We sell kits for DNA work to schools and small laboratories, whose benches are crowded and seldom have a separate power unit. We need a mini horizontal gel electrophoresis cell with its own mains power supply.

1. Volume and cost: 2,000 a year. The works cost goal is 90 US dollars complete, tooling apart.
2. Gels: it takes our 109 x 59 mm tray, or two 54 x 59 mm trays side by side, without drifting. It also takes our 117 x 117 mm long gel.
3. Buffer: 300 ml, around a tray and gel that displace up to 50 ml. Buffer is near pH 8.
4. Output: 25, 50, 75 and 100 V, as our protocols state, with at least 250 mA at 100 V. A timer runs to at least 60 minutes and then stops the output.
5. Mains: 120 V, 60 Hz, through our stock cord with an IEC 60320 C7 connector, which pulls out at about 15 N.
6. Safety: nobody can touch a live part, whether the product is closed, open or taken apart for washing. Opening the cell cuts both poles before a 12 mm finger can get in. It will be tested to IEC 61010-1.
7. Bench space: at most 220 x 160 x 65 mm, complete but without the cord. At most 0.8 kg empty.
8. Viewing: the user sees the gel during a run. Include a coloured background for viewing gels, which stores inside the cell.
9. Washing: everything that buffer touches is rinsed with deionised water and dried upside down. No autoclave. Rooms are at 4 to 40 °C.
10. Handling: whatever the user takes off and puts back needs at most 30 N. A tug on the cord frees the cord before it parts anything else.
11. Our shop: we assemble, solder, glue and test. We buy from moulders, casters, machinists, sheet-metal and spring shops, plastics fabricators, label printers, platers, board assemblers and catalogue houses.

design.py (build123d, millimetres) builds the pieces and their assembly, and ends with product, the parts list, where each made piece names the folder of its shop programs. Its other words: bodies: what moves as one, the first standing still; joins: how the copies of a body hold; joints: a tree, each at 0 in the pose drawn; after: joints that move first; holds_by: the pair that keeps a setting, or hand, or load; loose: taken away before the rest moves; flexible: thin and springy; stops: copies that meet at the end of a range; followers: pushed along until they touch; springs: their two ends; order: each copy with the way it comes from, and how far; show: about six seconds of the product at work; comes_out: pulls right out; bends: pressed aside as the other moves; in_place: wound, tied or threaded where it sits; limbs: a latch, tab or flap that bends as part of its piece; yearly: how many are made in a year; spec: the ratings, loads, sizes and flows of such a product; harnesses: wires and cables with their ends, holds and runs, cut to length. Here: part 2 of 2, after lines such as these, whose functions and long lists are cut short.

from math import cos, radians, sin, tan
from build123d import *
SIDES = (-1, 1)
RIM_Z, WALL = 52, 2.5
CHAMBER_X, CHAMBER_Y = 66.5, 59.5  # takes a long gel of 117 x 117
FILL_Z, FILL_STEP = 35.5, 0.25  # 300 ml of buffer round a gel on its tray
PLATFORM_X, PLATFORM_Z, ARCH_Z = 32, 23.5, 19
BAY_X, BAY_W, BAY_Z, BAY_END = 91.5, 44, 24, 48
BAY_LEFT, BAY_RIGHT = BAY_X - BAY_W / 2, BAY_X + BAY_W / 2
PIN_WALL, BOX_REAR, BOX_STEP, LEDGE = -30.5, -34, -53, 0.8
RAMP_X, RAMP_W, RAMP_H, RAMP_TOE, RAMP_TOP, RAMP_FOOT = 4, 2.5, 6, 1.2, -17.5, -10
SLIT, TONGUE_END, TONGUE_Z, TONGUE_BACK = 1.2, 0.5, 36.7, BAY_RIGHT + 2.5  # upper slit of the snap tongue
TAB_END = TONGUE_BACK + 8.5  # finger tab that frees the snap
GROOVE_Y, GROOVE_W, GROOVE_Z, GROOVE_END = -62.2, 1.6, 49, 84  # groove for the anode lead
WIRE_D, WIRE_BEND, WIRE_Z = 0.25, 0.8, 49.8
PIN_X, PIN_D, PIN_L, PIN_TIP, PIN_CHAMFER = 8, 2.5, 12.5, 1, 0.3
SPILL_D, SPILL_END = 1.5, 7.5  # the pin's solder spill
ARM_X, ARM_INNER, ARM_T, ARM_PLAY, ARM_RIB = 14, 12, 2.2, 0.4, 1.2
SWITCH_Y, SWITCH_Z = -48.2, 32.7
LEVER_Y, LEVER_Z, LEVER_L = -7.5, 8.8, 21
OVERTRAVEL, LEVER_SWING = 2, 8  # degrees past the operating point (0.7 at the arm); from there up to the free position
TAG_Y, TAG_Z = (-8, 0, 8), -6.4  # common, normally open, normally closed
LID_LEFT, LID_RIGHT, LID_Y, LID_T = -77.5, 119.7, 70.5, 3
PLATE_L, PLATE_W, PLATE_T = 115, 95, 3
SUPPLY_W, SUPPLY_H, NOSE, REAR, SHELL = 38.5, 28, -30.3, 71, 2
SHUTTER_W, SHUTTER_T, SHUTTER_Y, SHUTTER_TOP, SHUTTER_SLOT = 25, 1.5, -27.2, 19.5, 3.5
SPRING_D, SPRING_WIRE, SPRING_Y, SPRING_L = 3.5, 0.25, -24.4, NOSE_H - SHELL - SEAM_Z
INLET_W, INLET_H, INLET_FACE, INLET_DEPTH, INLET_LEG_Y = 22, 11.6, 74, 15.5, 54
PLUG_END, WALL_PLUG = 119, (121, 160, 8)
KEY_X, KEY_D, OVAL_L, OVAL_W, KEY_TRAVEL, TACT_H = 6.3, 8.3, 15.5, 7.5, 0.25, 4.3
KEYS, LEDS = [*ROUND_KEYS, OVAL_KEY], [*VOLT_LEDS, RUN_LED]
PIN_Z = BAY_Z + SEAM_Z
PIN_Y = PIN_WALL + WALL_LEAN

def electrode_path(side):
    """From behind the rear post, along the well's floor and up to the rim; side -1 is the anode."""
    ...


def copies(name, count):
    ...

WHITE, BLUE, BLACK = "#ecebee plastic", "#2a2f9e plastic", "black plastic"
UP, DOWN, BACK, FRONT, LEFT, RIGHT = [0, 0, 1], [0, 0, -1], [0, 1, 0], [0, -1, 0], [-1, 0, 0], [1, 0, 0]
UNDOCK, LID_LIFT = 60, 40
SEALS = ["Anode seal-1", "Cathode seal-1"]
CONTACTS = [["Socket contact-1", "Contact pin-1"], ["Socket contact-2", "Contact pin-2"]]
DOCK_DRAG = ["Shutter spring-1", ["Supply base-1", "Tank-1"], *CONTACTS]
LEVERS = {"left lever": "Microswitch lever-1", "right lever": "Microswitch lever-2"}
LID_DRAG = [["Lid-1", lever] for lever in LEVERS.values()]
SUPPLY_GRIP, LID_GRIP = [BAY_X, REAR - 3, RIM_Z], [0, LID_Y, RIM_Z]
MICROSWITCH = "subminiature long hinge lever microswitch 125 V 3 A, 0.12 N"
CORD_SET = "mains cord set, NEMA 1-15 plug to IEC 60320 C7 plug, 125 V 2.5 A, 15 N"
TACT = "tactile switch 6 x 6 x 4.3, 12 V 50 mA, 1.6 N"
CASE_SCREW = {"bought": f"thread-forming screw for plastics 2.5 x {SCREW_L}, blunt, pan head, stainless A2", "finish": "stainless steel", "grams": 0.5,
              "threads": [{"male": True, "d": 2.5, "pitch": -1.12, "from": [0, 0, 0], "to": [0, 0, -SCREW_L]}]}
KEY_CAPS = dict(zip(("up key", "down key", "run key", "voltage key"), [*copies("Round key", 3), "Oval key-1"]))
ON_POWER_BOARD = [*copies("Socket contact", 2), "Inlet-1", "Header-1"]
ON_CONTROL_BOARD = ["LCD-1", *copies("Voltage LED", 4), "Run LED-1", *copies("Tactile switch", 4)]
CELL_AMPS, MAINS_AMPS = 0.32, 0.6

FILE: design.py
def tag_end(s, tag):
    """A solder tag of the left (-1) or right (1) lid switch."""
    return {"on": f"Microswitch-{SIDES.index(s) + 1}", "by": "solder", "out": DOWN, "at": [BAY_X + s * ARM_X, SWITCH_Y + TAG_Y[tag], SWITCH_Z + TAG_Z]}


def pole_leads(s, name, colour, way):
    """Pin to switch, and switch to electrode, each soldered on before that piece goes into the tank; the slack hangs down in the switch box."""
    spill = {"on": f"Contact pin-{SIDES.index(s) + 1}", "by": "solder", "at": [BAY_X + s * PIN_X, PIN_Y - SPILL_END, PIN_Z], "out": FRONT}
    tail = {"on": f"{name}-1", "by": "solder", "at": electrode_path(-s)[-1], "out": RIGHT}
    loop = [[BAY_X + s * x, y, z] for x, y, z in ((6.5, -44, 36), (6, -44, 31), (6, -41, 16), (10, -44, 10.5), (14, -48, 16))]
    return [{"name": f"{name} {part}", "after": "Tank-1", "ends": {"a": a, "b": b}, "runs": [{"via": ["a", *via, "b"], "dressed": True}],
             "wires": [[f"{name}_{part}".upper(), "a.1", "b.1", f"AWG26 PTFE {colour}", CELL_AMPS]]}
            for part, a, b, via in (("feed", spill, tag_end(s, 1), [49, *loop]), ("lead", tail, tag_end(s, 0), way))]


ANODE_WAY = [198, *[[x, GROOVE_Y, WIRE_Z] for x in (-40, 0, 40, 70, 78)], [82, -59.5, WIRE_Z],
             [86, -57, 48], [91, -56, 42], [95, -56, 17], [100, -56, 11], [105.5, -56, 17]]
CATHODE_WAY = [60, [80, -57.5, 47.5], [86, -56, 42], [87, -56, 17], [82.5, -56, 11], [77.5, -56, 17]]
HANK = [
    [92, 140, 36], [94, 160, 33], [99, 176, 29], [110, 184, 26], [121, 179, 24], [125, 165, 22], [123, 140, 19], [123, 115, 17], [126, 90, 17],
    [133, 64, 8], [135, 46, 4], [139, 38, 4], [147, 36, 4], [153, 42, 4], [153, 52, 4], [143, 72, 8], [131, 90, 11], [128, 115, 11], [116, 145, 14],
    [114, 157, 19], [108, 164, 19], [100, 163, 17], [96, 155, 13], [99, 142, 8], [118, 114, 10], [121, 90, 10], [128, 68, 14], [139, 54, 14], [150, 51, 14],
    [157, 58, 14], [154, 68, 15], [143, 79, 18],
    *[[125 + 11 * cos(radians(a)), 88 + a / 35, 14 + 11 * sin(radians(a))] for a in range(60, 631, 30)],
    [137, 114, 4], [144, 126, 4], [140, 137, 5], [128, 142, 6], [121, 151, 8]]

product = {
    "name": "Mini horizontal gel electrophoresis cell with power supply",
    "yearly": 2000,
    "pieces": {
        "Tank": {"folder": "tank", "material": "PC", "finish": WHITE},
        "Anode": {"folder": "anode", "material": "platinum", "finish": "platinum"},
        "Cathode": {"folder": "cathode", "material": "platinum", "finish": "platinum"},
        "Corner post": {"folder": "post", "material": "PC", "finish": WHITE},
        "Anode seal": {"folder": "anode_seal", "material": "cast epoxy", "finish": WHITE},
        "Cathode seal": {"folder": "cathode_seal", "material": "cast epoxy", "finish": WHITE},
        "Lead cover": {"folder": "lead_cover", "material": "PC", "finish": WHITE},
        "Contact pin": {"folder": "pin", "material": "brass C360", "finish": "nickel"},
        "Switch carrier": {"folder": "carrier", "material": "PC V0", "finish": WHITE},
        "Microswitch": {"bought": MICROSWITCH, "finish": BLACK, "grams": 1.5},
        "Microswitch lever": {"bought": MICROSWITCH, "finish": "steel", "grams": 0.2},
        "Switch screw": {"bought": "ISO7045 M2x10"},
        "Nut plate": {"folder": "nut_plate", "material": "stainless steel 304", "finish": "steel"},
        "Carrier screw": CASE_SCREW,
        "Tamper label": {"folder": "label", "material": "PET", "finish": WHITE, "flexible": True},
        "Lid": {"folder": "lid", "material": "PC", "finish": "clear"},
        "Viewing plate": {"folder": "plate", "material": "acrylic", "finish": "#0562c8 plastic"},
        "Plate guide": {"folder": "guide", "material": "acrylic", "finish": WHITE},
        "Bumper": {"bought": "self-adhesive dome bumper 8 x 2.2", "material": "rubber PU", "finish": "clear", "grams": 0.1},
        "Supply base": {"folder": "base", "material": "PC-ABS V0", "finish": WHITE},
        "Supply cover": {"folder": "cover", "material": "PC-ABS V0", "finish": WHITE},
        "Overlay": {"folder": "overlay", "material": "PET", "finish": "clear", "flexible": True},
        "Overlay tape": {"folder": "overlay_tape", "material": "PET", "finish": "clear", "flexible": True},
        "Display pane": {"folder": "pane", "material": "PC", "finish": "clear"},
        "Shutter": {"folder": "shutter", "material": "PA6 V0", "finish": BLACK},
        "Shutter spring": {"folder": "spring", "material": "stainless steel 304", "finish": "steel"},
        "Power board": {"folder": "power_board", "material": "FR4", "finish": "green plastic"},
        "Socket contact": {"folder": "socket", "material": "phosphor bronze", "finish": "nickel", "flexible": True},
        "Inlet": {"bought": "IEC 60320 C8 mains inlet 250 V 2.5 A, right-angle board pins", "finish": BLACK, "grams": 5},
        "Header": {"bought": "pin header 1 x 6, 2.54 pitch, 3 A", "finish": BLACK, "grams": 0.4},
        "Receptacle": {"bought": "female header 1 x 6, 2.54 pitch, 5 mm high, 3 A", "finish": BLACK, "grams": 0.4},
        "Power board screw": {"bought": "TAPPING 2.2x6.5"},
        "Control board screw": {"bought": "TAPPING 2.2x6.5"},
        "LCD pad": {"folder": "lcd_pad", "material": "foam", "finish": WHITE},
        "Control board": {"folder": "control_board", "material": "FR4", "finish": "green plastic"},
        "LCD": {"bought": "LCD 4 digits, 26 x 13.5, 12 pins, 5 V", "material": "glass", "finish": "#8c9a7c plastic", "grams": 3},
        "Voltage LED": {"bought": "LED 3", "finish": "red plastic"},
        "Run LED": {"bought": "LED 3", "finish": "#8a94a8 plastic"},
        "Tactile switch": {"bought": TACT, "finish": BLACK, "grams": 0.2},
        "Tactile stem": {"bought": TACT, "finish": BLACK, "grams": 0.05},
        "Round key": {"folder": "round_key", "material": "PC-ABS V0", "finish": BLUE},
        "Oval key": {"folder": "oval_key", "material": "PC-ABS V0", "finish": BLUE},
        "Case screw": CASE_SCREW,
        "Cord plug": {"bought": CORD_SET, "material": "PVC", "finish": BLACK, "grams": 10},
        "Wall plug": {"bought": CORD_SET, "material": "PVC", "finish": BLACK, "grams": 14},
    },
    "bodies": {
        "cell": ["Tank-1"],
        "lid": ["Lid-1"],
        **{name: [lever] for name, lever in LEVERS.items()},
        "plate": ["Viewing plate-1", *copies("Plate guide", 4), *copies("Bumper", 4)],
        "supply": ["Supply base-1", "Supply cover-1", "Overlay-1", "Overlay tape-1", "Display pane-1", "Shutter spring-1", *copies("Case screw", 4),
                   "Power board-1", *ON_POWER_BOARD, *copies("Power board screw", 2),
                   "Control board-1", *ON_CONTROL_BOARD, "Receptacle-1", "LCD pad-1", *copies("Control board screw", 2)],
        "shutter": ["Shutter-1"],
        "cord": ["Cord plug-1", "Wall plug-1"],
        **{name: [cap, stem] for (name, cap), stem in zip(KEY_CAPS.items(), copies("Tactile stem", 4))},
    },
    "joins": [
        *[[c, "Tank-1", "glue"] for c in [*copies("Corner post", 4), *SEALS, "Lead cover-1", "Tamper label-1"]],
        ["Tamper label-1", "Switch carrier-1", "glue"],
        *[[c, "Tank-1", "press"] for c in copies("Contact pin", 2)],
        ["Anode-1", "Anode seal-1", "glue"],
        ["Cathode-1", "Cathode seal-1", "glue"],
        *[[c, "Viewing plate-1", "glue"] for c in copies("Plate guide", 4) + copies("Bumper", 4)],
        *[[c, "Power board-1", "solder"] for c in ON_POWER_BOARD],
        *[[c, "Control board-1", "solder"] for c in [*ON_CONTROL_BOARD, "Receptacle-1"]],
        *[["LCD pad-1", c, "glue"] for c in ("Control board-1", "LCD-1")],
        *[["Overlay tape-1", c, "glue"] for c in ("Supply cover-1", "Display pane-1", "Overlay-1")],
    ],
    "joints": [
        {"name": "dock", "type": "slide", "on": "cell", "moves": "supply", "at": [BAY_X, NOSE, PIN_Z], "axis": BACK, "range": [0, UNDOCK],
         "comes_out": True, "holds_by": ["Supply base-1", "Tank-1"]},
        {"name": "shutter", "type": "slide", "on": "supply", "moves": "shutter", "at": [BAY_X, SHUTTER_Y, PIN_Z], "axis": UP, "range": [SHELL - RAMP_H, 0]},
        {"name": "lid", "type": "slide", "on": "cell", "moves": "lid", "at": [0, 0, RIM_Z], "axis": UP, "range": [0, LID_LIFT], "loose": True},
        *[{"name": name, "type": "hinge", "on": "cell", "moves": name, "at": [BAY_X + s * ARM_X, SWITCH_Y + LEVER_Y, SWITCH_Z + LEVER_Z],
           "axis": [1, 0, 0], "range": [0, LEVER_SWING]} for s, name in zip(SIDES, LEVERS)],
        {"name": "plate", "type": "slide", "on": "cell", "moves": "plate", "at": [0, 0, PLATFORM_Z], "axis": UP, "range": [0, LID_LIFT],
         "loose": True, "after": {"lid": LID_LIFT}},
        {"name": "cord", "type": "slide", "on": "supply", "moves": "cord", "at": [BAY_X, INLET_FACE, PIN_Z], "axis": BACK, "range": [0, INLET_DEPTH],
         "comes_out": True, "holds_by": ["Cord plug-1", "Inlet-1"]},
        *[{"name": name, "type": "slide", "on": "supply", "moves": name, "at": [BAY_X + x, y, RIM_Z], "axis": DOWN, "range": [0, KEY_TRAVEL]}
          for name, (x, y) in zip(KEY_CAPS, KEYS)],
    ],
    "limbs": [{"name": "snap", "of": "Tank-1", "box": [[BAY_X + ARM_X, PIN_WALL + 1, BAY_Z + SLIT / 2], [TAB_END + 1, TONGUE_END + SLIT / 2, TONGUE_Z + SLIT / 2]],
               "at": [(BAY_RIGHT + TONGUE_BACK) / 2, PIN_WALL + 1, PIN_Z], "axis": DOWN, "range": [0, 4]}],
    "stops": [
        {"joint": "dock", "at": 0, "between": ["Supply base-1", "Tank-1"]},
        {"joint": "shutter", "at": SHELL - RAMP_H, "between": ["Shutter-1", "Supply base-1"]},
        {"joint": "lid", "at": 0, "between": ["Lid-1", "Tank-1"]},
        {"joint": "cord", "at": 0, "between": ["Cord plug-1", "Inlet-1"]},
    ],
    "followers": [
        {"joint": "shutter", "between": ["Shutter-1", "Tank-1"], "toward": -1},
        {"joint": "snap", "between": ["snap", "Supply base-1"], "toward": -1},
        *[{"joint": name, "between": [lever, "Lid-1"], "toward": 1} for name, lever in LEVERS.items()],
    ],
    "springs": [{"copy": "Shutter spring-1", "from": ["shutter", [BAY_X, SPRING_Y, PIN_Z]], "to": ["supply", [BAY_X, SPRING_Y, PIN_Z + SPRING_L]]}],
    "bends": CONTACTS,
    "harnesses": [
        *pole_leads(1, "Anode", "red", ANODE_WAY),
        *pole_leads(-1, "Cathode", "black", CATHODE_WAY),
        {"name": "Mains cord",
         "ends": {"inlet": {"on": "Inlet-1", "drawn": "Cord plug-1", "by": "C7", "at": [BAY_X, PLUG_END, PIN_Z], "out": BACK, "row": RIGHT},
                  "wall": {"on": "Wall plug-1", "by": "mould", "at": WALL_PLUG, "out": FRONT, "row": RIGHT}},
         "runs": [{"via": ["inlet", 750, *HANK, "wall"], "cover": "bonded", "dressed": True}],
         "wires": [[net, f"inlet.{pin}", f"wall.{pin}", "AWG18 black 600 V", MAINS_AMPS] for pin, net in enumerate("LN", 1)]},
    ],
    "order": [
        {"put": ["Tank-1"]},
        {"put": ["Anode-1", "Cathode-1"], "from": UP, "travel": 55},
        {"put": copies("Corner post", 4), "from": UP, "travel": 55},
        {"put": SEALS, "in_place": "poured"},
        {"put": copies("Contact pin", 2), "from": BACK, "travel": 110},
        {"group": "switches", "steps": [
            {"put": ["Switch carrier-1"]},
            {"put": ["Microswitch-1", "Microswitch lever-1"], "from": LEFT, "travel": 20},
            {"put": ["Microswitch-2", "Microswitch lever-2"], "from": RIGHT, "travel": 20},
            {"put": copies("Nut plate", 2), "from": DOWN, "travel": 20},
            {"put": ["Switch screw-1", "Switch screw-2"], "from": LEFT, "travel": 20},
            {"put": ["Switch screw-3", "Switch screw-4"], "from": RIGHT, "travel": 20}]},
        {"put": ["@switches"], "from": UP, "travel": 30},
        {"put": ["Carrier screw-1"], "from": DOWN, "travel": 55},
        {"put": ["Lead cover-1", "Tamper label-1"], "from": UP, "travel": 10},
        {"group": "supply", "steps": [
            {"put": ["Supply base-1"]},
            {"put": ["Shutter-1"], "from": UP, "travel": 20},
            {"put": ["Shutter spring-1"], "from": UP, "travel": 20},
            {"group": "power", "steps": [
                {"put": ["Power board-1"]},
                {"put": ON_POWER_BOARD, "from": UP, "travel": 20}]},
            {"put": ["@power"], "from": UP, "travel": 30},
            {"put": copies("Power board screw", 2), "from": UP, "travel": 20},
            {"group": "top", "steps": [  # built in the upturned cover, whose holes locate the keys
                {"put": ["Supply cover-1"]},
                {"put": list(KEY_CAPS.values()), "from": DOWN, "travel": 20},
                {"group": "panel", "steps": [
                    {"put": ["Control board-1"]},
                    {"put": ["Receptacle-1"], "from": DOWN, "travel": 10},
                    {"put": ["LCD pad-1"], "from": UP, "travel": 10},
                    {"put": ON_CONTROL_BOARD + copies("Tactile stem", 4), "from": UP, "travel": 20}]},
                {"put": ["@panel"], "from": DOWN, "travel": 20},
                {"put": copies("Control board screw", 2), "from": DOWN, "travel": 20}]},
            {"put": ["@top"], "from": UP, "travel": 30},
            {"put": copies("Case screw", 4), "from": DOWN, "travel": 30},
            *[{"put": [c], "from": UP, "travel": 10} for c in ("Display pane-1", "Overlay tape-1", "Overlay-1")]]},
        {"put": ["@supply"], "from": BACK, "travel": 100},
        {"group": "plate", "steps": [
            {"put": ["Viewing plate-1"]},
            {"put": copies("Plate guide", 4), "from": DOWN, "travel": 10},
            {"put": copies("Bumper", 4), "from": UP, "travel": 10}]},
        {"put": ["@plate"], "from": UP, "travel": 40},
        {"put": ["Lid-1"], "from": UP, "travel": 40},
        {"put": ["Cord plug-1", "Wall plug-1"], "from": BACK, "travel": 20},
    ],
    "spec": {
        "size": [None, None, RIM_Z + LID_T], "volts": 120, "watts": 70,
        "wetted": ["Tank-1", "Anode-1", "Cathode-1", *copies("Corner post", 4)], "meets": ["water"], "range_c": [4, 40],  # buffer near pH 8
        "acts": [
            {"act": "undock supply", "joint": "dock", "from": 0, "to": UNDOCK, "grip": "Supply cover-1", "at": SUPPLY_GRIP, "hold": "Tank-1",
             "by": DOCK_DRAG, "curve": [[0, 3], [0.4, 9], [4.7, 9], [6.9, 1], [16, 0.3], [UNDOCK, 0.3]], "source": "worked"},  # once the finger tab is pulled aside, with 10 N
            {"act": "lift lid", "joint": "lid", "from": 0, "to": LID_LIFT, "grip": "Lid-1", "at": LID_GRIP, "hold": "Tank-1",
             "by": LID_DRAG, "curve": [[0, 0.85], [3, 1.1], [LID_LIFT, 1.1]], "source": "worked"},
            {"act": "lift viewing plate", "joint": "plate", "from": 0, "to": LID_LIFT, "grip": "Viewing plate-1", "hold": "Tank-1",
             "at": [0, -PLATE_W / 2, PLATFORM_Z + PLATE_T / 2], "by": [], "curve": [[0, 0.4], [LID_LIFT, 0.4]], "source": "worked"},
            {"act": "lower gel tray into its seat", "mate": "gel tray 109 x 59", "at": [0, 0, ARCH_Z + WALL], "hold": "Tank-1",
             "by": ["buoyancy"], "curve": [[0, -0.6], [30, -0.2]], "source": "worked"},
            {"act": "lower lid", "joint": "lid", "from": LID_LIFT, "to": 0, "grip": "Lid-1", "at": LID_GRIP, "hold": "Tank-1",
             "by": LID_DRAG, "curve": [[LID_LIFT, -1.1], [3, -1.1], [0, -0.85]], "source": "worked"},
            {"act": "plug in cord", "joint": "cord", "from": INLET_DEPTH, "to": 0, "grip": "Cord plug-1", "at": [BAY_X, 88, PIN_Z], "hold": "Supply cover-1",
             "by": [["Cord plug-1", "Inlet-1"], "contact friction inside the plug"], "curve": [[INLET_DEPTH, 0.5], [12.5, 1], [10.5, 15], [0, 12]], "source": "usual"},
            {"act": "dock supply", "joint": "dock", "from": UNDOCK, "to": 0, "grip": "Supply cover-1", "at": SUPPLY_GRIP, "hold": "Tank-1",
             "by": DOCK_DRAG, "curve": [[UNDOCK, 0.3], [16, 0.3], [10, 1.5], [9, 0.8], [6.9, 1], [4.8, 17], [4.3, 9], [0.3, 9], [0, 3]], "source": "worked"},
            *[{"act": "key press", "joint": name, "from": 0, "to": KEY_TRAVEL, "grip": cap, "at": [BAY_X + x, y, RIM_Z - 0.2], "hold": "Tank-1",
               "by": [switch], "curve": [[0, 0.1], [0.18, 2.3], [KEY_TRAVEL, 2]], "source": "switch rating"}
              for (name, cap), (x, y), switch in zip(KEY_CAPS.items(), KEYS, copies("Tactile switch", 4))],
            {"act": "pour out buffer", "mate": "buffer 300 ml", "grip": "Tank-1", "at": [0, CHAMBER_Y + 1, FILL_Z + 10],
             "by": ["weight"], "curve": [[0, 5.3], [60, 3.5], [120, 2.3]], "source": "worked"},
        ],
    },
    "show": [
        {"move": {"dock": UNDOCK}, "seconds": 0.9},
        {"move": {"lid": LID_LIFT}, "seconds": 1},
        {"move": {"lid": 0}, "seconds": 1},
        {"move": {"dock": 0}, "seconds": 0.9},
        *[{"move": {name: to}, "seconds": 0.2} for name in ("voltage key", "up key", "run key") for to in (KEY_TRAVEL, 0)],
        {"light": True, "seconds": 1.5},
    ],
}
